**Background**

Microscopy laboratories scan chips and masks under an objective while light passes through the sample from below. They need a piezo nanopositioning stage: a flat, bolted-down unit whose open platform moves the sample holder by fractions of a millimetre in X, Y and Z. A separate controller drives it and reads its position. About 200 stages a year are needed.

**Goals**

- Travel of at least 250 µm on each axis at 150 V, unloaded.
- A clear light path of at least 60 × 60 mm throughout the travel.
- At least 50 N from each axis when it is held still, and a stiffness of at least 0.1 N/µm.
- Tilt of no more than 50 µrad over the Z stroke with a centred load.
- A platform face that stands proud of everything round it throughout the travel, because holders may be wider than the platform.

**Constraints**

- Size: within 170 × 170 × 35 mm, and no more than 1 kg, both without cables.
- Load: a centred holder and sample of 0.5 kg. In handling, the platform sees 50 N down and 10 N up.
- Table: metric optical table with M6 threads on a 25 mm grid; four screws, reached from above.
- Holder: eight M3 threads in the platform, in pairs 30 mm apart on each side of an 80 mm square. The screws go 5 mm deep.
- Earth: a bare M2.5 thread on one side.
- Controller: three drive outputs of −20 to 150 V, each for up to 16 µF, and three four-wire bridge inputs with a 10 V supply. Its sockets take round push-pull plugs, coaxial size 00 for drive and four-contact size 0S for position. Cables are 1.5 m long.
- Environment: clean air, −20 to 80 °C, under 60% humidity, wiped with alcohol. No grease or wear dust may reach the sample.

# The design

## What 250 µm asks of a piezo stack

A multilayer stack grows about 1 µm per millimetre at 150 V. Driving the platform directly would take a stack 250 mm long, and the stage may be only 170 mm wide. The motion must therefore be amplified, without sliding parts, since grease and wear dust are barred.

Each stack sits in a steel frame. It forces two end blocks apart, and four arms between thin leaf hinges turn that into a larger motion of two pads at right angles. For X and Y I use 54 mm stacks. The hinge centres are 19.6 mm apart along the stack and offset by about 2.2 mm, so the ideal ratio is 19.6 / 2.2 = 8.9. Bending and stretch in the hinges take a share. I estimate 5.6, which gives 54 × 5.6 = 302 µm. A 36 mm stack at that gain would give only 202 µm.

The stacks are 5 × 5 mm in section. Two long ones load a controller output with 2 × 5.4 = 10.8 µF. A 7 × 7 mm section would nearly double the force, but also the capacitance, to about 21 µF against the 16 µF allowed.

## Three axes in 35 mm of height

Separate storeys for X and Y are the obvious layout. A guide ring 9.5 mm deep, with a drive and its screw heads 8.5 mm above it, makes 18 mm. Two storeys take 36 mm before Z has any room.

So X and Y share one floor, cut into three nested rings round the aperture. The outer ring is fixed, the middle one moves in Y, and the inner one moves in X on the middle one. Each moving ring hangs on four arms 0.4 mm thick, 9.5 mm deep and 24 mm long. At 0.3 mm of travel an arm sees 3 × 71,000 × 0.4 × 0.3 / 24² = 44 MPa, which is low for 7075-T6.

The rings meet across 0.5 mm slots in an overload. The slots must stay open over the stroke plus cold drift: 0.3 mm + 40 K × about 4 µm/K = 0.46 mm. The 0.04 mm left rests on an estimate: slot and centring tolerances must be added up, and the slots widened if they can close.

## A push frame and a pull frame on each horizontal axis

I estimate 60 N blocked force and 0.2 N/µm for two frames. One frame would give 30 N, which fails, and 0.1 N/µm, which leaves no margin. Two like frames on opposite sides of the aperture would fight each other. One frame's arms therefore bow inward and push its pads apart, and the other's bow outward and pull them together. Both move the ring the same way on one voltage.

The frames are 17-4PH. In aluminium, hinges of the same size would stretch 2.8 times as far under the same force and lose stroke.

## Lifting the platform without a Z guide

Four upright frames with 36 mm stacks stand on the inner ring, one on each side of the aperture. A smaller offset, 1.2 mm over 14.1 mm, and 0.5 mm hinges give an estimated gain of 8.3, or 299 µm. Four stacks load the output with 14.4 µF.

A separate Z guide would hold the platform level, but it needs a further set of flexures between ring and platform. Instead, finished lift frames are sorted into sets matched to 2 µm of stroke. Across the 75 mm between opposite frames that is 2 / 75,000 = 27 µrad. The price is that an off-centre load tilts the platform.

## Keeping the ceramic squeezed

Piezo ceramic must not be pulled. A fixed press fit would depend on stack length: moving each pad 0.3 mm takes only about 0.6 / 8.9 = 0.07 mm at the end blocks. So an M3 cone-point screw presses on a steel end piece glued to the stack, and is turned until each pad has moved 0.3 mm. I estimate 380 N on a long stack, or 15 MPa, and 300 N on a short one. The screw only bears on the end piece, so it can lift off but not pull.

The frames are cut to allow for this. Their mounting holes come into line once preloaded, and each lift frame grows 0.6 mm in height, which puts the platform's top at 30 mm.

## Platform, covers and dust

The platform is 93 mm square and stands 1 mm above the 29 mm housing. It is 5.5 mm thick at the aperture; a band underneath makes it 8 mm at the blind load holes. A lip round it runs 2 mm under the top cover. It traps dust, and it stops the platform after 0.6 mm of lift.

## Position signal and wiring

Each frame carries two foil gauges on the hinges of one arm, one stretched and one compressed. Opposite frames close a full bridge; Z has two bridges in parallel.

A ring-shaped FR4 board, 0.8 mm thick, lies over the drives and collects all leads. Only 4.2 mm is left above it, so the wires are soldered from above rather than plugged. The six cables enter through an acetal bushing, and a two-part clamp behind it takes the pull.

## Making 200 a year

- **Housing:** milled from 7075-T6 plate, lapped, then wire-cut. A cutter would push a 0.4 mm arm aside, and the 0.5 mm slots are 19 times as deep as wide. Every closed slot needs a start hole for the wire. Anodising leaves the earth thread bare.
- **Platform:** milled, lapped and anodised.
- **Frames:** blanks milled, drilled, tapped and aged, then wire-cut, which asks for hinges and arms that run straight through the thickness.
- **Covers:** laser-cut 5052 sheet, countersunk.
- **End pieces:** sawn from 420 stainless bar and ground.
- **Bushing and clamp:** turned and milled acetal.
- **Board:** etched on both sides, plated through and routed.
- **Bought:** stacks, gauges, screws, cables and plugs.

Wire-cutting hours for 200 housings and 1,600 frames are still to be worked out.

## Order of assembly

Each frame gets its stack, end piece, preload and gauges on the bench, where its stroke is measured. The bushing is pressed in. The X and Y frames are screwed down while feeler strips in the stop slots centre the rings; 3.8 mm holes for M3 screws allow this. The lift frames are screwed on from below. Clamp, cables and board follow, and the leads are soldered. Then come the plugs, the platform and both covers, and each axis is calibrated.

## Check against the brief

- **Travel, 250 µm:** to be tested; about 300 µm estimated on each axis.
- **Light path, 60 mm:** met. The 66 mm opening loses up to 0.5 mm before the rings meet and 0.3 mm to play in the bottom cover, leaving 65.2 mm.
- **Force, 50 N:** to be tested; about 60 N in X and Y and 70 N in Z estimated.
- **Stiffness, 0.1 N/µm:** to be tested; 0.2 to 0.25 estimated.
- **Tilt, 50 µrad:** to be tested; matching allows 27 µrad about one axis, and 37 µrad if both pairs of frames are at their limit.
- **Platform proud:** met; 1 mm at rest, 0.96 mm at −20 V, and still about 0.7 mm at 80 °C with the holder on.
- **Size, 170 × 170 × 35 mm:** met; 153 × 150 mm with the bushing's nose, and 30.3 mm high at full lift.
- **Mass, 1 kg:** met at about 830 g. A steel housing would weigh 2.8 times as much and break the limit.
- **Holder, 0.5 kg:** to be tested; at the estimated stiffness, 5 N / 0.25 N/µm lowers the platform by about 20 µm.
- **Handling loads:** to be tested. 10 N up takes 10 / 4 × 8.3 = 21 N off each short stack's 300 N; 50 N down adds to the squeeze.
- **Table, holder and earth threads:** met. The table screws sit on a 125 mm square, five grid steps. The eight M3 holder threads lie in pairs 30 mm apart on an 80 mm square, 5.8 mm deep for 5 mm screws; the bare M2.5 earth thread is in one side.
- **Controller:** met for three four-wire 10 V bridges, 00 and 0S plugs and 1.5 m cables. Capacitance is to be tested: the stacks are rated at 10.8 µF in X and Y and 14.4 µF in Z, where only 11% is left for their tolerance. The supplier must state the capacitance at full voltage and 80 °C; an axis above 16 µF needs stacks of smaller section, and its force worked out again.
- **Environment:** to be tested at both temperature limits. Nothing slides or needs grease. Alcohol can enter the open gap round the platform, and 60% humidity may age live stacks: the suppliers must clear both for stacks, glue and lacquer.

These weak spots stay open:

- Hinge roots peak at an estimated 645 MPa in Z and 735 MPa in X and Y, and at up to 885 MPa at −20 °C, over half the steel's yield of about 1,170 MPa. Fatigue life must be worked out, and the hinges changed if it falls short.
- At 80 °C and −20 V, with 50 N sideways, the long stacks are only just squeezed. The preload's spread has to be calculated, and the pads set further if a stack could come loose.
- The zero drifts about 4 µm/K, so the stage is zeroed at its working temperature.
- A steady load shifts the whole range.
- The gauges do not see the rings sag, about 1 µm per newton. The buyer has yet to be asked about this, the drift and the shift.

design.py (build123d, millimetres) builds the pieces and their assembly, and ends with product, the parts list, where each made piece names the folder of its shop programs. Its other words: bodies: what moves as one, the first standing still; joins: how the copies of a body hold; joints: a tree, each at 0 in the pose drawn; order: each copy with the way it comes from, and how far; show: about six seconds of the product at work; stands: false if it is held, hung or bolted down; mounted: what a wall, door or bench holds; flexes: a piece that bends as the hinge; carries: the load of its use; yearly: how many are made in a year; spec: the ratings, loads, sizes and flows of such a product; harnesses: wires and cables with their ends, holds and runs, cut to length.

FILE: design.py
from build123d import *


# Housing
SIDE, HEIGHT, CORNER = 150, 29, 12
BOLT_PITCH, BOLT_HOLE, BOLT_BORE = 125, 6.6, 11  # ISO 4762 M6 screws on a metric optical table
BOLT_SEAT = 7  # height of the counterbore's floor
APERTURE, APERTURE_R = 66, 2
RIM, POST_R, LOBE_R = 1.5, 7, 3.5
EARTH_Y, EARTH_Z = -30, 14  # ISO M2.5, bare, for the user's earth lead
CABLE_Y, CABLE_Z = 39, 12
WALL, LINER = 3, 1  # outer wall and wall round the aperture
BOSS, BOSS_CUT, CAVITY_R = 49.5, 64.5, 5.5  # corner bosses
RING_Z, FLOOR = 2.3, 11.8  # underside and top of the flexure rings
WELL, WELL_HALF, WELL_X = 7, 45, 58  # the floor is sunk for the lift frames and the cable clamp
SHELF_X, SHELF_HOLE = 42, (45, 67.5)  # four shelves beside the bosses carry the board
GAP = 0.5  # round what moves

# Flexure rings in the housing's floor, as distances from the centre
ARM_T, ARM_LENGTH, ROOT_R = 0.4, 24, 1
STOP = 0.5  # in an overload the rings meet across this slot, beyond the stroke and its drift at -20 C
INNER_X, INNER_Y, X_ROOT = 44, 42, 44
X_ARM, Y_ARM, ARM_ROOM = 49.5, 59, 3
MIDDLE_X, BAR_Y, NECK_Y, EAR_X, EAR, LUG_X, LUG_Y = 56, 46.5, 30, 66, 16, 43.5, 61.5

# Stacks and amplifier frames
BACK, TRAVEL = -0.04, 0.3  # each axis, unloaded, at -20 V and at 150 V
STACK, LONG_STACK, SHORT_STACK = 5, 54, 36  # they grow 1 um a mm
END_PIECE, DIMPLE, DIMPLE_HOLE, DIMPLE_DEPTH = 8, 2.2, 1, 1.5  # takes the point of the preload screw
SEAT_W, SEAT_DEPTH, END_PLAY = 5.2, 1, 0.2  # seats in the end blocks centre the stack and keep the end piece from turning
# Each preload screw is turned in on the bench until both pads have moved PAD_SET, whatever the stack's length.
# That puts about 380 N on a long stack and 300 N on a short one, and levels the lift frames.
PAD_SET = 0.3  # frames are drawn as cut, so the platform is drawn twice this below its working height
HINGE_L, HINGE_R, HINGE_AT, RIB, END_BLOCK = 4, 0.3, 3.8, 0.6, 6.5
DRIVE_HINGE, PUSH_BOW, PULL_BOW = 0.85, 2.2, -2.1  # X and Y: 54 um become 300
DRIVE_AT, DRIVE_T, DRIVE_PAD, DRIVE_REACH = 56, 5, 13, 10
PAD_HOLES, PAD_SPAN = 6, 13
FOOT_W, FOOT_SLOT_W, FOOT_SLOT_L = 12, 12.1, 30  # slots in the rings line the frames up with their axes
LIFT_HINGE, LIFT_BOW = 0.5, 1.2  # Z: 36 um become 300; the four are sorted to 2 um of stroke, for under 30 urad of tilt
LIFT_T, LIFT_PAD = 6, 6
KEY_L, KEY_W, KEY_DEPTH, PAD_GROOVE = 14, 6.05, 0.5, 6.1
GAUGE_L, GAUGE_W, GAUGE_T = 3.2, 2.4, 0.1

# Platform and covers
TOP, PLATFORM, PLATFORM_R, SEAM = 30, 93, 10, 5.5  # SEAM: the platform's share of the aperture wall
PLATFORM_T, BAND, BAND_R = 8, 88, 30  # a band underneath backs the load holes and keys the lift frames
LOAD_SPAN, LOAD_PITCH = 80, 30  # ISO M3
LOAD_TAP, LOAD_DRILL = 5.8, 7.1  # blind, for screws that go 5 deep
LIFT_X, LIFT_Y = 40, 37.5
TOP_T, WINDOW_GAP, COVER_PLAY = 2, 1, 0.3
BOTTOM_T = 1.5
LIP, LIP_T, LIP_GAP = 3, 1, 0.6  # dust trap under the top cover, and a stop beyond the stroke and its drift at -20 C

# Screws: ISO metric threads, their clearance holes and the seats of their heads. All go in with locking compound.
M2, M25, M3 = 2, 2.5, 3
CLEAR = {M2: 2.5, M25: 3, M3: 3.8}  # the wide M3 holes let each ring be set midway between its stops
SINK = {M2: 4.5, M25: 5.6}
CAP_BORE, CAP_DEPTH, TAP_DEPTH, DRILL_DEPTH = 5, 2.6, 5.5, 7.5
SET_SCREW, POINT_D = 6, 0.75  # ISO 4027 M3: length, and the flat on its cone point

# Cables
BUSH_D, BUSH_BORE, BUSH_NOSE, BUSH_R, CABLE_D = 7.5, 6, 3, 0.5, 1.8
FLANGE_D, FLANGE_T, BUSH_PRESS = 9, 1, 0.06  # the flange is caught between wall and clamp
CLAMP_X, CLAMP_Y, CLAMP_TURN = -67.6, 40, 12  # the clamp aims the cables past the moving X frame
CLAMP_W, CLAMP_PITCH, CLAMP_BORE = 5, 11.5, 5
JACKET_END = 6.5  # from the middle of the clamp
FORK_X, FAN_X, FAN_PITCH = -76, -122, 8
PLUG_X, PLUG_PITCH = -175, 11  # the cables are 1.5 m long outside the housing
DRIVE_PLUG, SENSOR_PLUG = (6.4, 26), (9, 35)  # push-pull sizes 00 and 0S
BOOT_L, BOOT_TIP = 15, 2.8  # the plugs' bend reliefs

# A ring-shaped board over the drives takes every net round the aperture, so that all leads are short
BOARD_Z, BOARD_T, BOARD_IN, BOARD_OUT, BOARD_IN_CUT, BOARD_OUT_CUT, BOARD_EAR = 22, 0.8, 51, 71, 25, 30, 52
LAND_AT, STACK_ROW, GAUGE_ROW = 60, 7, 20  # rows of lands: from the centre, and along each side
CABLE_SIDE, CABLE_ROWS = 225, (-13, -5.5, 2, 12, 17, 22)  # on the slanted side by the clamp; no live land is under the platform

# Leads
LAND_BEAD, STACK_BEAD, BLOCK_BEAD, BEAD_H = 8, 14, 3.5, 0.7  # beads of soft epoxy: before the lands, on the stack, on the end block
STACK_TAB, GAUGE_TAB, TAB_H, TAB_PITCH = 8, 0.5, 0.35, 1

HALF = SIDE / 2
INSIDE = HALF - WALL
EDGE, POST = HALF - RIM, BOLT_PITCH / 2 - POST_R
TOP_LEDGE, BOTTOM_LEDGE = HEIGHT - TOP_T, RING_Z - GAP
PLATFORM_Z, BAND_H = TOP - 2 * PAD_SET - PLATFORM_T, PLATFORM_T - SEAM
LIP_Z = PLATFORM_T - (TOP - TOP_LEDGE) - LIP_GAP - LIP_T
LINER_TOP = PLATFORM_Z + BAND_H - PAD_SET  # lower overload stop
LIFT_REACH = (PLATFORM_Z - WELL) / 2 + KEY_DEPTH
CLAMP_H, FOOT_H, POINT_L = CABLE_Z - WELL, KEY_DEPTH + GAP, (M3 - POINT_D) / 2


def spot(place, *point):
    return (place * Pos(*point)).position


def heading(place, *way):
    return (spot(place, *way) - place.position).normalized()


def about_x(half):
    return [(x, -y, *r) for x, y, *r in reversed(half)] + half


def about_y(half):
    return half + [(-x, y, *r) for x, y, *r in reversed(half)]


def all_round(quarter):
    return about_y(about_x(quarter))


def square(side, radius):
    return all_round([(side / 2, side / 2, radius)])


def cover_outline(play=0):
    edge, post, lobe = EDGE - play, POST - play, LOBE_R - play
    return all_round([(edge, post, lobe), (post, post, POST_R + play), (post, edge, lobe)])


def ring_slots():
    """Eight wire-cut slots part the floor into three rings and leave the guide arms between them"""
    t, r, rim, boss = ARM_T / 2, ROOT_R, INSIDE - GAP, BOSS_CUT - GAP
    x_tip, y_tip = X_ROOT - ARM_LENGTH, EAR + ARM_LENGTH
    stop_in, stop_out = DRIVE_AT - STOP / 2, DRIVE_AT + STOP / 2
    slots = [
        about_y([(INNER_X, INNER_Y, PLATFORM_R), (INNER_X, x_tip, r), (X_ARM - t, x_tip, r), (X_ARM - t, X_ROOT, r),
                 (INNER_X, BAR_Y, r)]),
        about_x([(stop_in, x_tip, r), (X_ARM + t, x_tip, r), (X_ARM + t, X_ROOT, r), (X_ARM + ARM_ROOM, X_ROOT, r),
                 (X_ARM + ARM_ROOM, x_tip + ARM_ROOM, r), (stop_out, x_tip, r)]),
        about_y([(EAR, stop_out, r), (EAR, Y_ARM - t, r), (y_tip, Y_ARM - t, r),
                 (y_tip, stop_in - ARM_ROOM, r), (EAR, stop_in, 0)]),
        about_x([(EAR_X, DRIVE_PAD / 2, r), (MIDDLE_X, NECK_Y, r), (MIDDLE_X, BAR_Y, r), (LUG_X, LUG_Y, r),
                 (y_tip, LUG_Y, r), (y_tip, Y_ARM + t, r), (EAR, Y_ARM + t, r), (EAR, EAR_X, r), (SHELF_X - GAP, rim, CAVITY_R - GAP),
                 (SHELF_X - GAP, boss, r), (BOSS - GAP, boss, r), (boss, BOSS - GAP, r), (boss, NECK_Y, r), (rim, NECK_Y, r)]),
    ]
    return slots + [[(-x, -y, r) for x, y, r in slot] for slot in slots]


def seat_at(stack):
    return (stack + END_PIECE + END_PLAY) / 2


def pad_at(bow):
    """Inner face of a pad. A pull frame's pads close on the stack by the preload and half the way to the stop."""
    return STACK / 2 + GAP + (PAD_SET + STOP / 2 if bow < 0 else 0)


def arm_ends(stack, pad, bow):
    """Where an amplifier's arm leaves the pad, and where it meets the end block."""
    return (pad / 2, HINGE_AT + max(-bow, 0)), (seat_at(stack) - SEAT_DEPTH, HINGE_AT + max(bow, 0))


def bridge(stack, pad, bow, hinge, reach):
    """Outline and window of an amplifier: two pads, two end blocks and four arms between leaf hinges.
    With a positive bow the stack drives the pads apart, with a negative one together"""
    (p, at_pad), (w, at_end) = arm_ends(stack, pad, bow)
    t, r, rib = hinge / 2, HINGE_R, hinge / 2 + RIB

    def arm(s):
        return [(w, at_end + s * t, r), (w - HINGE_L, at_end + s * t, r), (w - HINGE_L, at_end + s * rib, 0),
                (p + HINGE_L, at_pad + s * rib, 0), (p + HINGE_L, at_pad + s * t, r), (p, at_pad + s * t, r)]

    return (all_round([(w + END_BLOCK, at_end + rib, ROOT_R), (w, at_end + rib, 0), *arm(1), (p, reach, 0)]),
            all_round([(w + SEAT_DEPTH, SEAT_W / 2, 0), (w, SEAT_W / 2, 0), *arm(-1), (p, pad_at(bow), 0)]))


BODY = all_round([(HALF, HALF - CORNER, 0), (HALF - CORNER, HALF, 0)])
CAVITY = all_round([(INSIDE, BOSS, CAVITY_R), (BOSS_CUT, BOSS, ROOT_R), (BOSS, BOSS_CUT, ROOT_R), (BOSS, INSIDE, CAVITY_R)])
LOW_CAVITY = all_round([(INSIDE, BOSS, CAVITY_R), (BOSS_CUT, BOSS, ROOT_R), (BOSS, BOSS_CUT, CAVITY_R),
                        (SHELF_X, BOSS_CUT, ROOT_R), (SHELF_X, INSIDE, CAVITY_R)])
SIDE_WELL = [(INSIDE, NECK_Y - CAVITY_R), (INSIDE, BOSS), (WELL_X, BOSS), (WELL_X, NECK_Y - CAVITY_R)]
WELLS = [square(2 * WELL_HALF, CAVITY_R), *[[(a * x, b * y, CAVITY_R) for x, y in SIDE_WELL] for a, b in all_round([(1, 1)])]]
OPENING = square(APERTURE, APERTURE_R)
LINER_OUTLINE = square(APERTURE + 2 * LINER, APERTURE_R + LINER)
BAND_OUTLINE, BAND_WINDOW = square(BAND, BAND_R), square(APERTURE + 2 * (LINER + GAP), APERTURE_R + LINER + GAP)
WINDOW = square(PLATFORM + 2 * WINDOW_GAP, PLATFORM_R + WINDOW_GAP)
BOARD_OUTLINE = all_round([(BOARD_OUT, BOARD_OUT_CUT, 0), (BOSS - GAP, BOARD_EAR, CAVITY_R), (BOSS - GAP, BOARD_OUT, CAVITY_R - GAP)])
BOARD_WINDOW = all_round([(BOARD_IN, BOARD_IN_CUT, CAVITY_R), (BOARD_IN_CUT, BOARD_IN, CAVITY_R)])
PUSH = LONG_STACK, DRIVE_PAD, PUSH_BOW, DRIVE_HINGE, DRIVE_REACH
PULL = LONG_STACK, DRIVE_PAD, PULL_BOW, DRIVE_HINGE, DRIVE_REACH
LIFT = SHORT_STACK, LIFT_PAD, LIFT_BOW, LIFT_HINGE, LIFT_REACH

BOLTS = all_round([(BOLT_PITCH / 2, BOLT_PITCH / 2)])
COVER_HOLES = all_round([(EDGE - LOBE_R, POST - LOBE_R), (POST - LOBE_R, EDGE - LOBE_R)])
LOAD_HOLES = all_round([(LOAD_SPAN / 2, LOAD_PITCH / 2), (LOAD_PITCH / 2, LOAD_SPAN / 2)])
LIFT_HOLES = [(0, -LIFT_Y), (LIFT_X, 0), (0, LIFT_Y), (-LIFT_X, 0)]
CLAMP_PLACE = Pos(CLAMP_X, CLAMP_Y, CABLE_Z) * Rot(Z=CLAMP_TURN)
CLAMP_HOLES = [tuple(spot(CLAMP_PLACE, 0, s * CLAMP_PITCH / 2))[:2] for s in (-1, 1)]
BOARD_HOLES = all_round([SHELF_HOLE])
OUTER_HOLES = all_round([(PAD_HOLES / 2, DRIVE_AT + PAD_SPAN / 2)])
MIDDLE_HOLES = all_round([(DRIVE_AT + PAD_SPAN / 2, PAD_HOLES / 2), (PAD_HOLES / 2, DRIVE_AT - PAD_SPAN / 2)])
INNER_HOLES = all_round([(DRIVE_AT - PAD_SPAN / 2, PAD_HOLES / 2)])
PUSH_HOLES, PULL_HOLES = [all_round([(PAD_HOLES / 2, PAD_SPAN / 2 + s * PAD_SET)]) for s in (-1, 1)]  # in line once preloaded
DRIVE_HOLES = OUTER_HOLES + MIDDLE_HOLES + INNER_HOLES


def profile(corners):
    """A polygon with a radius at each corner."""
    with BuildSketch(mode=Mode.PRIVATE) as sketch:
        with BuildLine():
            FilletPolyline([(x, y) for x, y, _ in corners], radius=[r for *_, r in corners], close=True)
        make_face()
    return sketch.sketch


def make_housing():
    with BuildPart() as housing:
        extrude(profile(BODY), HEIGHT)
        with BuildSketch(Plane.XY.offset(TOP_LEDGE)):
            add(profile(cover_outline()))
        extrude(amount=TOP_T, mode=Mode.SUBTRACT)
        for level, pockets in ((BOARD_Z, [CAVITY]), (FLOOR, [LOW_CAVITY]), (WELL, WELLS)):
            with BuildSketch(Plane.XY.offset(level)):
                add([profile(pocket) for pocket in pockets])
            extrude(amount=HEIGHT, mode=Mode.SUBTRACT)
        extrude(profile(LINER_OUTLINE), LINER_TOP)
        extrude(profile(cover_outline()), BOTTOM_LEDGE, mode=Mode.SUBTRACT)
        extrude(profile(CAVITY), RING_Z, mode=Mode.SUBTRACT)  # the rings clear the bottom cover
        with BuildSketch():
            for cut in [OPENING, *ring_slots()]:
                add(profile(cut))
        extrude(amount=HEIGHT, mode=Mode.SUBTRACT)
        with BuildSketch(Plane.XY.offset(WELL)):  # slots key the lift frames
            for k, place in enumerate(LIFT_HOLES):
                with Locations(place):
                    SlotOverall(KEY_L, KEY_W, rotation=90 * k)
        extrude(amount=-KEY_DEPTH, mode=Mode.SUBTRACT)
        with BuildSketch(Plane.XY.offset(FLOOR)), PolarLocations(DRIVE_AT, 4):
            RectangleRounded(FOOT_SLOT_L, FOOT_SLOT_W, CAVITY_R)
        extrude(amount=-KEY_DEPTH, mode=Mode.SUBTRACT)
        with Locations(Plane.XY.offset(HEIGHT)), Locations(BOLTS):
            CounterBoreHole(BOLT_HOLE / 2, BOLT_BORE / 2, HEIGHT - BOLT_SEAT)
        with Locations(Plane.XY.offset(TOP_LEDGE)), Locations(COVER_HOLES):
            Hole(M25 / 2, DRILL_DEPTH)
        with Locations(Plane.XY.offset(BOTTOM_LEDGE)), Locations(COVER_HOLES):
            Hole(M2 / 2, DRILL_DEPTH)
        with Locations(Plane.XY.offset(BOARD_Z)), Locations(BOARD_HOLES):
            Hole(M25 / 2, DRILL_DEPTH)
        with Locations(Pos(Z=RING_Z) * Rot(X=180)), Locations(LIFT_HOLES):
            CounterBoreHole(CLEAR[M25] / 2, CAP_BORE / 2, CAP_DEPTH)
        with Locations(DRIVE_HOLES):
            Hole(M3 / 2)
        with Locations(CLAMP_HOLES):
            Hole(M25 / 2)
        with Locations(Plane.YZ.offset(-HALF)):
            with Locations((EARTH_Y, EARTH_Z)):
                Hole(M25 / 2, WALL)
            with Locations((CABLE_Y, CABLE_Z)):
                Hole(BUSH_D / 2, WALL)
    return housing.part


def make_platform():
    with BuildPart() as platform:
        with BuildSketch(Plane.XY.offset(LIP_Z)):
            RectangleRounded(PLATFORM, PLATFORM, PLATFORM_R)
        extrude(amount=PLATFORM_T - LIP_Z)
        with BuildSketch(Plane.XY.offset(LIP_Z)):
            RectangleRounded(PLATFORM + 2 * LIP, PLATFORM + 2 * LIP, PLATFORM_R + LIP)
        extrude(amount=LIP_T)
        extrude(profile(BAND_OUTLINE), LIP_Z)
        extrude(profile(BAND_WINDOW), BAND_H, mode=Mode.SUBTRACT)
        extrude(profile(OPENING), PLATFORM_T, mode=Mode.SUBTRACT)
        with BuildSketch():  # grooves across the band take the lift frames' pads
            for turn in (0, 90):
                Rectangle(PLATFORM, PAD_GROOVE, rotation=turn)
        extrude(amount=KEY_DEPTH, mode=Mode.SUBTRACT)
        with Locations(Plane.XY.offset(PLATFORM_T)):
            with Locations(LOAD_HOLES):
                Hole(M3 / 2, LOAD_DRILL)
            with Locations(LIFT_HOLES):
                CounterBoreHole(CLEAR[M25] / 2, CAP_BORE / 2, CAP_DEPTH)
    return platform.part


def cover(thickness, window, screw):
    with BuildPart() as plate:
        with BuildSketch():
            add(profile(cover_outline(COVER_PLAY)))
            add(profile(window), mode=Mode.SUBTRACT)
        extrude(amount=thickness)
        with Locations(Plane.XY.offset(thickness)), Locations(COVER_HOLES):
            CounterSinkHole(CLEAR[screw] / 2, SINK[screw] / 2, counter_sink_angle=90)
    return plate.part


def make_top_cover():
    return cover(TOP_T, WINDOW, M25)


def make_bottom_cover():
    return cover(BOTTOM_T, OPENING, M2)


def amplifier(sizes, thickness):
    outline, window = bridge(*sizes)
    with BuildPart() as frame:
        with BuildSketch():
            add(profile(outline))
            add(profile(window), mode=Mode.SUBTRACT)
        extrude(amount=thickness / 2, both=True)
        with Locations(Plane.YZ.offset(seat_at(sizes[0]))):  # for the preload screw
            Hole(M3 / 2, END_BLOCK)
    return frame.part


def drive_frame(sizes, holes):
    body = amplifier(sizes, DRIVE_T)
    with BuildPart() as frame:
        add(body)
        with BuildSketch(Plane.XY.offset(-DRIVE_T / 2)):  # feet keep arms and stack off the rings
            Rectangle(FOOT_W, 2 * DRIVE_REACH)
            Rectangle(DRIVE_PAD, 2 * pad_at(sizes[2]), mode=Mode.SUBTRACT)
        extrude(amount=-FOOT_H)
        with Locations(holes):
            Hole(CLEAR[M3] / 2)
    return frame.part


def make_push_frame():
    return drive_frame(PUSH, PUSH_HOLES)


def make_pull_frame():
    return drive_frame(PULL, PULL_HOLES)


def make_lift_frame():
    body = amplifier(LIFT, LIFT_T)
    with BuildPart() as frame:
        add(body)
        with Locations(Plane.XZ):
            Hole(M25 / 2)
    return frame.part


def make_end_piece():
    with BuildPart() as piece:
        with BuildSketch():
            Rectangle(STACK, STACK)
        extrude(amount=-END_PIECE)
        CounterSinkHole(DIMPLE_HOLE / 2, DIMPLE / 2, DIMPLE_DEPTH, counter_sink_angle=90)
    return piece.part


def block(*sizes):
    with BuildPart() as piece:
        Box(*sizes)
    return piece.part


def make_stack(length):
    return block(length, STACK, STACK)


def make_strain_gauge():
    return block(GAUGE_L, GAUGE_W, GAUGE_T)


def make_terminal_board():
    with BuildPart() as board:
        with BuildSketch():
            add(profile(BOARD_OUTLINE))
            add(profile(BOARD_WINDOW), mode=Mode.SUBTRACT)
        extrude(amount=BOARD_T)
        with Locations(BOARD_HOLES):
            Hole(CLEAR[M25] / 2)
    return board.part


def make_cable_bushing():
    with BuildPart() as bushing:
        with BuildSketch():
            Circle((BUSH_D + BUSH_PRESS) / 2)
        extrude(amount=WALL + BUSH_NOSE)
        fillet(bushing.edges().sort_by(Axis.Z)[-1], BUSH_R)
        with BuildSketch():
            Circle(FLANGE_D / 2)
        extrude(amount=-FLANGE_T)
        Hole(BUSH_BORE / 2)
    return bushing.part


def make_cable_clamp():  # one of two halves, which squeeze five cables round a sixth by 7%
    with BuildPart() as clamp:
        with BuildSketch():
            SlotCenterToCenter(CLAMP_PITCH, CLAMP_W)
        extrude(amount=-CLAMP_H)
        with Locations(Plane.XZ):
            Hole(CLAMP_BORE / 2)
        with GridLocations(CLAMP_PITCH, 0, 2, 1):
            Hole(CLEAR[M25] / 2)
    return clamp.part


def make_plug(diameter, length):
    with BuildPart() as plug:
        for share, reach in ((0.7, 1), (1, 0.7)):  # nose and latch sleeve
            with BuildSketch(Plane.YZ):
                Circle(share * diameter / 2)
            extrude(amount=-reach * length)
    return plug.part


def make_boot(diameter):
    with BuildPart() as boot:
        with BuildSketch():
            Polygon((0, CABLE_D / 2), (BOOT_L, CABLE_D / 2), (BOOT_L, BOOT_TIP / 2), (0, 0.4 * diameter), align=None)
        revolve(axis=Axis.X)
    return boot.part


def make_cap_screw(d, length):  # ISO 4762
    head, key = {M25: (4.5, 2), M3: (5.5, 2.5)}[d]
    with BuildPart() as screw:
        with BuildSketch():
            Circle(head / 2)
        extrude(amount=d)
        with BuildSketch():
            Circle(d / 2)
        extrude(amount=-length)
        with BuildSketch(Plane.XY.offset(d)):
            RegularPolygon(key / 2, 6, major_radius=False)
        extrude(amount=-d / 2, mode=Mode.SUBTRACT)
    return screw.part


def make_countersunk_screw(d, length):  # ISO 10642
    head, key = SINK[d] / 2, {M2: 1.3, M25: 1.5}[d]
    with BuildPart() as screw:
        with BuildSketch(Plane.XZ):
            Polygon((0, 0), (0, -length), (d / 2, -length), (d / 2, d / 2 - head), (head, 0), align=None)
        revolve()
        with BuildSketch():
            RegularPolygon(key / 2, 6, major_radius=False)
        extrude(amount=-0.4 * d, mode=Mode.SUBTRACT)
    return screw.part


def make_preload_screw():  # ISO 4027
    with BuildPart() as screw:
        with BuildSketch():
            Circle(M3 / 2)
        extrude(amount=SET_SCREW)
        chamfer(screw.edges().sort_by(Axis.Z)[0], POINT_L)
        with BuildSketch(Plane.XY.offset(SET_SCREW)):
            RegularPolygon(M3 / 4, 6, major_radius=False)
        extrude(amount=-SET_SCREW / 3, mode=Mode.SUBTRACT)
    return screw.part


# Actuators: frame, side (quarter turns from -y), axis and place. The preload screw is at each frame's +x end.
DRIVE_Z, LIFT_Z, ARM_Z = FLOOR + GAP + DRIVE_T / 2, (WELL + PLATFORM_Z) / 2, (RING_Z + FLOOR) / 2
ACTUATORS = [
    *[(sizes, side, "YX"[side % 2], Rot(Z=90 * side) * Pos(0, -DRIVE_AT, DRIVE_Z)) for sizes, side in ((PUSH, 0), (PUSH, 3), (PULL, 2), (PULL, 1))],
    *[(LIFT, side, "Z", Pos(x, y, LIFT_Z) * Rot(Z=90 * side) * Rot(X=90)) for side, (x, y) in enumerate(LIFT_HOLES)],
]
FRAME_PLACES = [place for *_, place in ACTUATORS]
STACK_PLACES = [place * Pos(X=-(END_PIECE + END_PLAY) / 2) for place in FRAME_PLACES]
END_PLACES = [place * Pos(X=seat_at(sizes[0]) - END_PLAY) * Rot(Y=90) for sizes, *_, place in ACTUATORS]
PLUG_PLACES = [Pos(PLUG_X, CABLE_Y + (k - 2.5) * PLUG_PITCH, d / 2) for k, (d, _) in enumerate(3 * [SENSOR_PLUG] + 3 * [DRIVE_PLUG])]
WIRED_END = {PUSH: 1, PULL: 1, LIFT: -1}


def gauge_places(sizes):
    """Each frame is a half bridge: on the two hinges of one arm, one gauge is stretched and one compressed."""
    (p, at_pad), (w, at_end) = arm_ends(*sizes[:3])
    return [Pos(WIRED_END[sizes] * x, -y - (sizes[3] + GAUGE_T) / 2) for x, y in ((p + HINGE_L / 2, at_pad), (w - HINGE_L / 2, at_end))]


if __name__ == "__main__":
    push_frame, pull_frame, lift_frame = make_push_frame(), make_pull_frame(), make_lift_frame()
    long_stack, short_stack, end_piece = make_stack(LONG_STACK), make_stack(SHORT_STACK), make_end_piece()
    gauge, clamp, preload_screw = make_strain_gauge(), make_cable_clamp(), make_preload_screw()
    drive_screw = make_cap_screw(M3, 12)
    short_screw, platform_screw, clamp_screw = [make_cap_screw(M25, length) for length in (6, 8, 14)]
    top_screw, bottom_screw = make_countersunk_screw(M25, 6), make_countersunk_screw(M2, 6)
    sensor_plug, drive_plug = make_plug(*SENSOR_PLUG), make_plug(*DRIVE_PLUG)
    sensor_boot, drive_boot = make_boot(SENSOR_PLUG[0]), make_boot(DRIVE_PLUG[0])
    assembly = Compound(children=[
        Location() * make_housing(),  # Housing-1
        Pos(Z=PLATFORM_Z) * make_platform(),  # Platform-1
        Pos(Z=TOP_LEDGE) * make_top_cover(),  # Top cover-1
        Pos(Z=BOTTOM_LEDGE) * Rot(X=180) * make_bottom_cover(),  # Bottom cover-1
        *[place * push_frame for place in FRAME_PLACES[:2]],  # Push frame
        *[place * pull_frame for place in FRAME_PLACES[2:4]],  # Pull frame
        *[place * lift_frame for place in FRAME_PLACES[4:]],  # Lift frame
        *[place * long_stack for place in STACK_PLACES[:4]],  # Long stack
        *[place * short_stack for place in STACK_PLACES[4:]],  # Short stack
        *[place * end_piece for place in END_PLACES],  # End piece
        *[place * Pos(Z=(POINT_D - DIMPLE) / 2) * preload_screw for place in END_PLACES],  # Preload screw
        *[place * at * Rot(X=90) * gauge for sizes, *_, place in ACTUATORS for at in gauge_places(sizes)],  # Strain gauge
        Pos(Z=BOARD_Z) * make_terminal_board(),  # Terminal board-1
        *[Pos(x, y, BOARD_Z + BOARD_T) * short_screw for x, y in BOARD_HOLES],  # Board screw
        Pos(-INSIDE, CABLE_Y, CABLE_Z) * Rot(Y=-90) * make_cable_bushing(),  # Cable bushing-1
        *[CLAMP_PLACE * Rot(Z=90) * Rot(X=a) * clamp for a in (0, 180)],  # Cable clamp
        *[Pos(x, y, CABLE_Z + CLAMP_H) * clamp_screw for x, y in CLAMP_HOLES],  # Clamp screw
        *[Pos(x, y, DRIVE_Z + DRIVE_T / 2) * drive_screw for x, y in DRIVE_HOLES],  # Frame screw
        *[Pos(x, y, RING_Z + CAP_DEPTH) * Rot(X=180) * short_screw for x, y in LIFT_HOLES],  # Lift screw
        *[Pos(x, y, PLATFORM_Z + PLATFORM_T - CAP_DEPTH) * platform_screw for x, y in LIFT_HOLES],  # Platform screw
        *[Pos(x, y, HEIGHT) * top_screw for x, y in COVER_HOLES],  # Top screw
        *[Pos(x, y, BOTTOM_LEDGE - BOTTOM_T) * Rot(X=180) * bottom_screw for x, y in COVER_HOLES],  # Bottom screw
        *[place * sensor_plug for place in PLUG_PLACES[:3]],  # Sensor plug
        *[place * drive_plug for place in PLUG_PLACES[3:]],  # Drive plug
        *[place * sensor_boot for place in PLUG_PLACES[:3]],  # Sensor boot
        *[place * drive_boot for place in PLUG_PLACES[3:]],  # Drive boot
    ])


def copies(piece, first, last):
    return [f"{piece}-{n}" for n in range(first, last + 1)]


def put(names, way, travel=40):
    return {"put": names, "from": way, "travel": travel}


UP, DOWN = [0, 0, 1], [0, 0, -1]
FRAMES = copies("Push frame", 1, 2) + copies("Pull frame", 1, 2) + copies("Lift frame", 1, 4)
STACKS = copies("Long stack", 1, 4) + copies("Short stack", 1, 4)
END_PIECES, PRELOAD_SCREWS = copies("End piece", 1, 8), copies("Preload screw", 1, 8)
PLUGS, BOOTS = [copies(f"Sensor {part}", 1, 3) + copies(f"Drive {part}", 1, 3) for part in ("plug", "boot")]
GAUGES = [copies("Strain gauge", 2 * k + 1, 2 * k + 2) for k in range(len(FRAMES))]


def actuators(*numbers):
    return [name for k in numbers for name in (FRAMES[k], STACKS[k], END_PIECES[k], PRELOAD_SCREWS[k], *GAUGES[k])]


def fit_actuator(k):
    """A frame takes stack, end piece, preload and gauges on the bench, has its stroke measured, and goes onto the rings."""
    frame = Plane(FRAME_PLACES[k])
    steps = [{"put": [FRAMES[k]]}, put([STACKS[k]], frame.z_dir), put([END_PIECES[k]], frame.z_dir),
             put([PRELOAD_SCREWS[k]], frame.x_dir), put(GAUGES[k], -frame.y_dir)]
    return [{"group": f"actuator {k + 1}", "steps": steps}, put([f"@actuator {k + 1}"], UP)]


# Wiring. All wires come round an edge of the screwed-down board and are soldered into its lands from above.
# Their PTFE is etched, so that the epoxy holds; the joints are cleaned and lacquered. The controller limits the current.
# The sensors' cores have the colours of a strain gauge bridge, and are folded double in the plugs' solder cups.
SENSOR_UNIT = "push-pull cable plug, size 0S, 4 solder contacts, with collet and bend relief for cable 1.8"
DRIVE_UNIT = "push-pull coaxial cable plug, size 00, solder contact, with collet and bend relief for RG178"
SENSOR_CORES = {"+10V": "red AWG36", "SIG_P": "green AWG36", "SIG_N": "white AWG36", "GND": "black AWG36"}  # pins 1 to 4
DRIVE_CORES = {"DRIVE": "white AWG30", "RETURN": "black AWG26"}  # centre contact and shell; the braid ends in a sleeved tail
GAUGE_AMPS, SENSOR_AMPS, STACK_AMPS, DRIVE_AMPS = 0.005, 0.02, 0.04, 0.1  # the drives' at full stroke and 20 Hz
BOARD, BOARD_FAST = "Terminal board-1", "Board screw-4"

# Free lengths, and the points along which the fitter leads the wires
LAND_TAIL, IN_BUSHING, CABLE_LENGTHS = 7.1, 8.5, (91, 87, 85, 85.5, 87.5, 91.5)
CORE_RUNS = [  # from the jackets up the gap between the board and the corner boss
    (37.5, [(-58.5, 44.5, 14), (-54.5, 55, 22), (-47, 59.5, 24.5)]),
    (29.5, [(-58.5, 44, 14), (-55.5, 51.5, 19.5), (-50, 54.5, 24)]),
    (23, [(-58, 43.5, 14), (-56.5, 48, 18.5), (-53.5, 49.5, 23)]),
    (19.5, [(-58.5, 43.5, 14), (-59, 45, 18), (-59.5, 44, 22.5)]),
    (20.5, [(-58.5, 43, 14.5), (-60.5, 43.5, 19), (-62.5, 40.5, 23)]),
    (23.5, [(-58.5, 42, 15), (-62, 41.5, 20), (-65.5, 36.5, 23.5)]),
]
# Slack loops from each frame to the board, over the frame's wired half
STACK_LOOPS = 4 * [(26, [(18.5, 2.5, 4.5), (15, 8, 6), (8.5, 8, 7.5)])] + 2 * [
    (25, [(18.5, 2, 6), (15, 4.5, 9), (8.5, 7.5, 11)]), (23.5, [(18, 2.5, 5.5), (14.5, 5.5, 7.5), (8.5, 8, 8.5)])]
GAUGE_LOOPS = 4 * [(24.5, [(32.5, 6, 4), (27.5, 9.5, 5.5), (21.5, 8.5, 7.5)])] + 2 * [
    (17, [(24.5, 4, 5), (22.5, 6.5, 8), (20.5, 8.5, 11.5)]), (15.5, [(24.5, 4, 4.5), (22.5, 7, 6.5), (20.5, 9, 9.5)])]
GAUGE_RUNS = 4 * [(12, 19, 11)] + 4 * [(8.8, 16, 10.5)]  # pad gauge to arm, arm to end block, end gauge to end block


def half_bridge(side):
    """Nets of a frame's two gauges. Opposite frames close a full bridge; Z has two in parallel."""
    signal = "SIG_P" if side in (1, 2) else "SIG_N"
    return "+10V", signal, signal, "GND"


def row(turn, along, cores, axis):
    return Rot(Z=turn) * Pos(along, -LAND_AT, BOARD_Z + BOARD_T), [f"{core}_{axis}" for core in cores]


ROWS = {  # place and nets of each row of lands: J1 to J6 take the cables, J11 to J18 the stacks, J21 to J28 the gauges
    **{f"J{k + 1}": row(CABLE_SIDE, along, DRIVE_CORES if k > 2 else SENSOR_CORES, "XYZ"[k % 3]) for k, along in enumerate(CABLE_ROWS)},
    **{f"J{k + 11}": row(90 * side, WIRED_END[sizes] * STACK_ROW, DRIVE_CORES, axis) for k, (sizes, side, axis, _) in enumerate(ACTUATORS)},
    **{f"J{k + 21}": row(90 * side, WIRED_END[sizes] * GAUGE_ROW, half_bridge(side), axis) for k, (sizes, side, axis, _) in enumerate(ACTUATORS)},
}


def bead(on, place, x, y, face, along):
    return {"by": "glue", "on": on, "at": spot(place, x, y, face + BEAD_H), "along": heading(place, *along)}


def twisted(start, length, points, end):
    return {"via": [start, length, *points, end], "cover": "twisted"}


def landing(ref, inward=1):
    """A row of lands, and the bead in front of it that keeps all pull off the solder."""
    place = ROWS[ref][0]
    return ({"board": BOARD, "ref": ref, "out": heading(place, 0, 3 * inward, 1), "after": BOARD_FAST},
            bead(BOARD, place, 0, inward * LAND_BEAD, 0, (0, 1, 0)) | {"after": BOARD_FAST})


def stack_leads(k):
    """A stack's own leads are anchored beside their tabs on the bench, and loop up to the board."""
    sizes, _, axis, place = ACTUATORS[k]
    s, (length, points) = WIRED_END[sizes], STACK_LOOPS[k]
    lands, edge = landing(f"J{k + 11}")
    tabs = {"on": STACKS[k], "by": "lead", "at": spot(place, s * STACK_TAB, 0, STACK / 2 + TAB_H),
            "out": heading(place, s, 0, 0.15), "row": heading(place, 0, 1, 0), "pitch": 2 * TAB_PITCH}
    return {"name": f"Stack leads {k + 1}", "after": GAUGES[k][1], "ends": {"stack": tabs, "board": lands},
            "holds": {"side": bead(STACKS[k], place, s * STACK_BEAD, 0, STACK / 2, (1, 0, 0)), "edge": edge},
            "runs": [["stack", STACK_BEAD - STACK_TAB, "side"],
                     twisted("side", length, [spot(place, s * x, y, z) for x, y, z in points], "edge"), ["edge", LAND_TAIL, "board"]],
            "wires": [[f"DRIVE_{axis}", "stack.1", "board.1", "red AWG32 PTFE flex", STACK_AMPS],
                      [f"RETURN_{axis}", "stack.2", "board.2", "black AWG32 PTFE flex", STACK_AMPS]]}


def gauge_leads(k):
    """The leads of a frame's two gauges are soldered on the bench and anchored off the hinges, and loop up to the board."""
    sizes, side, axis, place = ACTUATORS[k]
    s, (length, points), (to_arm, along_arm, to_block) = WIRED_END[sizes], GAUGE_LOOPS[k], GAUGE_RUNS[k]
    (p, at_pad), (w, at_end) = arm_ends(*sizes[:3])
    face, cores = (LIFT_T if sizes == LIFT else DRIVE_T) / 2, half_bridge(side)
    lands, edge = landing(f"J{k + 21}")
    tabs = {name: {"on": gauge, "by": "solder", "at": spot(place * at, 0, -TAB_H, GAUGE_TAB),
                   "out": heading(place, 0, 0, 1), "row": heading(place, 1, 0, 0), "pitch": TAB_PITCH}
            for name, gauge, at in zip(("pad gauge", "end gauge"), GAUGES[k], gauge_places(sizes))}
    pins = [f"{name}.{pin}" for name in tabs for pin in (1, 2)]
    if axis == "Z" and "SIG_P" in cores:  # the lift frames all bend alike, so two of them are fed the other way round
        pins.reverse()
    return {"name": f"Gauge leads {k + 1}", "after": GAUGES[k][1], "ends": tabs | {"board": lands},
            "holds": {"arm": bead(FRAMES[k], place, s * (p + w) / 2, -(at_pad + at_end) / 2, face, (s * (w - p), at_pad - at_end, 0)),
                      "block": bead(FRAMES[k], place, s * (w + BLOCK_BEAD), 0, face, (0, 1, 0)), "edge": edge},
            "runs": [["pad gauge", to_arm, "arm", along_arm, "block"], ["end gauge", to_block, "block"],
                     twisted("block", length, [spot(place, s * x, y, z) for x, y, z in points], "edge"), ["edge", LAND_TAIL, "board"]],
            "wires": [[f"{core}_{axis}", tab, f"board.{pin}", f"{SENSOR_CORES[core]} PTFE flex", GAUGE_AMPS]
                      for pin, (core, tab) in enumerate(zip(cores, pins), 1)]}


def cable_set():
    """Three sensor and three drive cables, clamped by their jackets. The sensors' screens lie on the plugs' shells and
    end insulated with the jackets, so that they make no loop with the housing's own earth lead."""
    along = heading(CLAMP_PLACE, 1, 0, 0)
    ends = {"strip": {"by": "strip", "at": spot(CLAMP_PLACE, JACKET_END, 0), "along": along}}
    holds = {"fork": {"at": [FORK_X, CABLE_Y, CABLE_Z], "along": [1, 0, 0]},
             "clamp": {"by": "Cable clamp-2", "at": CLAMP_PLACE.position, "along": along, "after": "Clamp screw-2"}}
    runs, cables, wires = [["fork", IN_BUSHING, "clamp", JACKET_END, "strip"]], [], []
    for k, (plug, boot, place) in enumerate(zip(PLUGS, BOOTS, PLUG_PLACES)):
        name, kind, cores, amps = ((f"CH{k - 2}", "coax RG178 orange", DRIVE_CORES, DRIVE_AMPS) if k > 2 else
                                   (f"sensor {k + 1}", "4xAWG36 screened PTFE cable yellow", SENSOR_CORES, SENSOR_AMPS))
        ref, edge = f"J{k + 1}", f"edge {k + 1}"
        pins = list(enumerate(zip(ROWS[ref][1], cores.values()), 1))
        ends[name] = {"on": plug, "drawn": boot, "by": f"push-pull {len(cores)}", "at": spot(place, BOOT_L, 0), "out": [1, 0, 0],
                      "keyed": f"label {name}", "fitted_in_place": True, "after": plug}
        ends[ref], holds[edge] = landing(ref, -1)
        runs += [[name, CABLE_LENGTHS[k], [FAN_X, CABLE_Y + (k - 2.5) * FAN_PITCH, CABLE_Z], "fork"],
                 twisted("strip", *CORE_RUNS[k], edge), [edge, LAND_TAIL, ref]]
        cables.append({"kind": f"{kind} (drawn short: 1.5 m outside the housing)", "d": CABLE_D, "from": name, "to": "strip",
                       "cores": [[net, str(pin), net, core, amps] for pin, (net, core) in pins]})
        wires += [[net, f"strip.{net}", f"{ref}.{pin}", f"{core} PTFE", amps] for pin, (net, core) in pins]
    return {"name": "Cable set", "after": "Cable clamp-1", "ends": ends, "holds": holds, "runs": runs, "cables": cables, "wires": wires}


product = {
    "name": "Piezo XYZ nanopositioning scanner stage",
    "yearly": 200,
    "pieces": {
        "Housing": {"folder": "housing", "material": "aluminium 7075-T6", "finish": "anodised aluminium"},
        "Platform": {"folder": "platform", "material": "aluminium 7075-T6", "finish": "anodised aluminium"},
        "Top cover": {"folder": "top_cover", "material": "aluminium 5052-H32", "finish": "anodised aluminium"},
        "Bottom cover": {"folder": "bottom_cover", "material": "aluminium 5052-H32", "finish": "anodised aluminium"},
        "Push frame": {"folder": "push_frame", "material": "stainless steel 17-4PH", "finish": "stainless steel"},
        "Pull frame": {"folder": "pull_frame", "material": "stainless steel 17-4PH", "finish": "stainless steel"},
        "Lift frame": {"folder": "lift_frame", "material": "stainless steel 17-4PH", "finish": "stainless steel"},
        "End piece": {"folder": "end_piece", "material": "stainless steel 420", "finish": "stainless steel"},
        "Terminal board": {"folder": "terminal_board", "material": "FR4", "finish": "green plastic"},
        "Cable bushing": {"folder": "cable_bushing", "material": "acetal (POM)", "finish": "#b8bccb plastic"},
        "Cable clamp": {"folder": "cable_clamp", "material": "acetal (POM)", "finish": "black plastic"},
        "Long stack": {"bought": "multilayer piezo stack actuator 5 x 5 x 54, 150 V, 54 um, 900 N, 5.4 uF, with PTFE leads AWG32", "material": "ceramic PZT", "finish": "green paint", "grams": 10.5},
        "Short stack": {"bought": "multilayer piezo stack actuator 5 x 5 x 36, 150 V, 36 um, 900 N, 3.6 uF, with PTFE leads AWG32", "material": "ceramic PZT", "finish": "green paint", "grams": 7},
        "Strain gauge": {"bought": "foil strain gauge 1000 ohm, carrier 3.2 x 2.4", "material": "polyimide", "finish": "orange plastic", "grams": 0.001},
        "Sensor plug": {"bought": SENSOR_UNIT, "material": "brass", "finish": "chrome", "grams": 9},
        "Drive plug": {"bought": DRIVE_UNIT, "material": "brass", "finish": "chrome", "grams": 3.5},
        "Sensor boot": {"bought": SENSOR_UNIT, "material": "TPU", "finish": "black plastic", "grams": 0.3},
        "Drive boot": {"bought": DRIVE_UNIT, "material": "TPU", "finish": "black plastic", "grams": 0.2},
        "Preload screw": {"bought": "ISO4027 M3x6", "material": "alloy steel 42CrMo4", "finish": "blackened steel", "grams": 0.25,
                          "threads": [{"male": True, "d": M3, "pitch": 0.5, "from": [0, 0, SET_SCREW], "to": [0, 0, POINT_L]}]},
        "Board screw": {"bought": "ISO4762 M2.5x6", "finish": "stainless steel"},
        "Clamp screw": {"bought": "ISO4762 M2.5x14", "finish": "stainless steel"},
        "Frame screw": {"bought": "ISO4762 M3x12", "finish": "stainless steel"},
        "Lift screw": {"bought": "ISO4762 M2.5x6", "finish": "stainless steel"},
        "Platform screw": {"bought": "ISO4762 M2.5x8", "finish": "#0a0ad8 paint"},
        "Top screw": {"bought": "ISO10642 M2.5x6", "finish": "#0a0ad8 paint"},
        "Bottom screw": {"bought": "ISO10642 M2x6", "finish": "stainless steel"},
    },
    # The middle and inner rings are part of the housing and move, with their frame screws, though listed
    # with the base. Each frame spans two bodies, and its stack goes half the stroke
    "bodies": {
        "base": ["Housing-1"],
        "middle ring": actuators(1, 3),
        "inner ring": [*actuators(4, 5, 6, 7), *copies("Lift screw", 1, 4)],
        "platform": ["Platform-1", *copies("Platform screw", 1, 4)],
    },
    "joins": [  # the preload screw only bears on the end piece, so nothing can pull on a stack
        *[[stack, piece, "glue"] for stack, *pieces in zip(STACKS, FRAMES, END_PIECES) for piece in pieces],
        *[[gauge, frame, "glue"] for gauges, frame in zip(GAUGES, FRAMES) for gauge in gauges],
        ["Cable bushing-1", "Housing-1", "press"],
    ],
    # Nothing slides: guide arms and two frames bend in y and in x, and all four lift frames in z.
    # The voltage ends each range and holds each place; the overload stops lie beyond
    "joints": [
        {"name": "y", "type": "slide", "on": "base", "moves": "middle ring", "at": [EAR + ARM_LENGTH / 2, Y_ARM, ARM_Z], "axis": [0, 1, 0], "range": [BACK, TRAVEL], "flexes": "Housing-1"},
        {"name": "x", "type": "slide", "on": "middle ring", "moves": "inner ring", "at": [X_ARM, X_ROOT - ARM_LENGTH / 2, ARM_Z], "axis": [1, 0, 0], "range": [BACK, TRAVEL], "flexes": "Housing-1"},
        {"name": "z", "type": "slide", "on": "inner ring", "moves": "platform", "at": (FRAME_PLACES[4] * Pos((LIFT_PAD + HINGE_L) / 2, HINGE_AT)).position, "axis": UP, "range": [BACK, TRAVEL], "flexes": "Lift frame-1"},
    ],
    "order": [
        {"put": ["Housing-1"]},
        put(["Cable bushing-1"], [1, 0, 0], 10),
        *[step for k in range(len(FRAMES)) for step in fit_actuator(k)],
        put(copies("Frame screw", 1, 16), UP),  # feeler strips in the stop slots hold the rings meanwhile
        put(copies("Lift screw", 1, 4), DOWN),
        put(["Cable clamp-1"], UP),  # then the cables' stripped ends go in through the bushing
        put(["Cable clamp-2"], UP),
        put(copies("Clamp screw", 1, 2), UP),
        put(["Terminal board-1"], UP),  # the leads stand in its window, the cores outside its slanted edge
        put(copies("Board screw", 1, 4), UP),
        *[put([plug, boot], [-1, 0, 0]) for plug, boot in zip(PLUGS, BOOTS)],  # once the cables are cut to one length
        put(["Platform-1"], UP),
        put(copies("Platform screw", 1, 4), UP),
        put(["Top cover-1"], UP),
        put(copies("Top screw", 1, 8), UP),
        put(["Bottom cover-1"], DOWN),
        put(copies("Bottom screw", 1, 8), DOWN),
    ],
    "harnesses": [cable_set(), *[leads(k) for leads in (stack_leads, gauge_leads) for k in range(len(FRAMES))]],
    "show": [{"move": move, "seconds": 0.9} for move in (
        {"z": TRAVEL}, {"x": TRAVEL}, {"y": TRAVEL / 2}, {"x": 0}, {"y": TRAVEL}, {"x": TRAVEL}, {"x": 0, "y": 0, "z": 0})],
    "stands": False, "mounted": ["Housing-1"],  # bolted to the table with the user's four M6 screws
    "carries": [{"on": ["Platform-1"], "newtons": 5}],
    "spec": {
        "size": [None, SIDE, TOP], "grams": 830,  # without cables and plugs
        "volts": 150, "watts": 2, "range_c": [-20, 80],
        "mates": [["Housing-1", "table holes M6", [0, 0, 0], DOWN], ["Housing-1", f"holes {BOLT_PITCH}"],
                  ["Platform-1", "M3"], ["Housing-1", "M2.5"]],
        # The motor of an axis is its stacks in their frames, a spring drive: travel is unloaded, rated is the force
        # that blocks it, and a steady load shifts the whole range by the stiffness
        "work": [{"drive": axis, "by": "motor", "out": axis, "travel": TRAVEL, "newtons": 50, "rated": blocked}
                 for axis, blocked in (("x", 60), ("y", 60), ("z", 70))],
        "newtons_per_um": [0.2, 0.2, 0.25], "resonance_hz": [160, 140, 210],
        "loads": [{"on": "Platform-1", "newtons": 50, "way": DOWN}, {"on": "Platform-1", "newtons": 10, "way": UP}],
    },
}
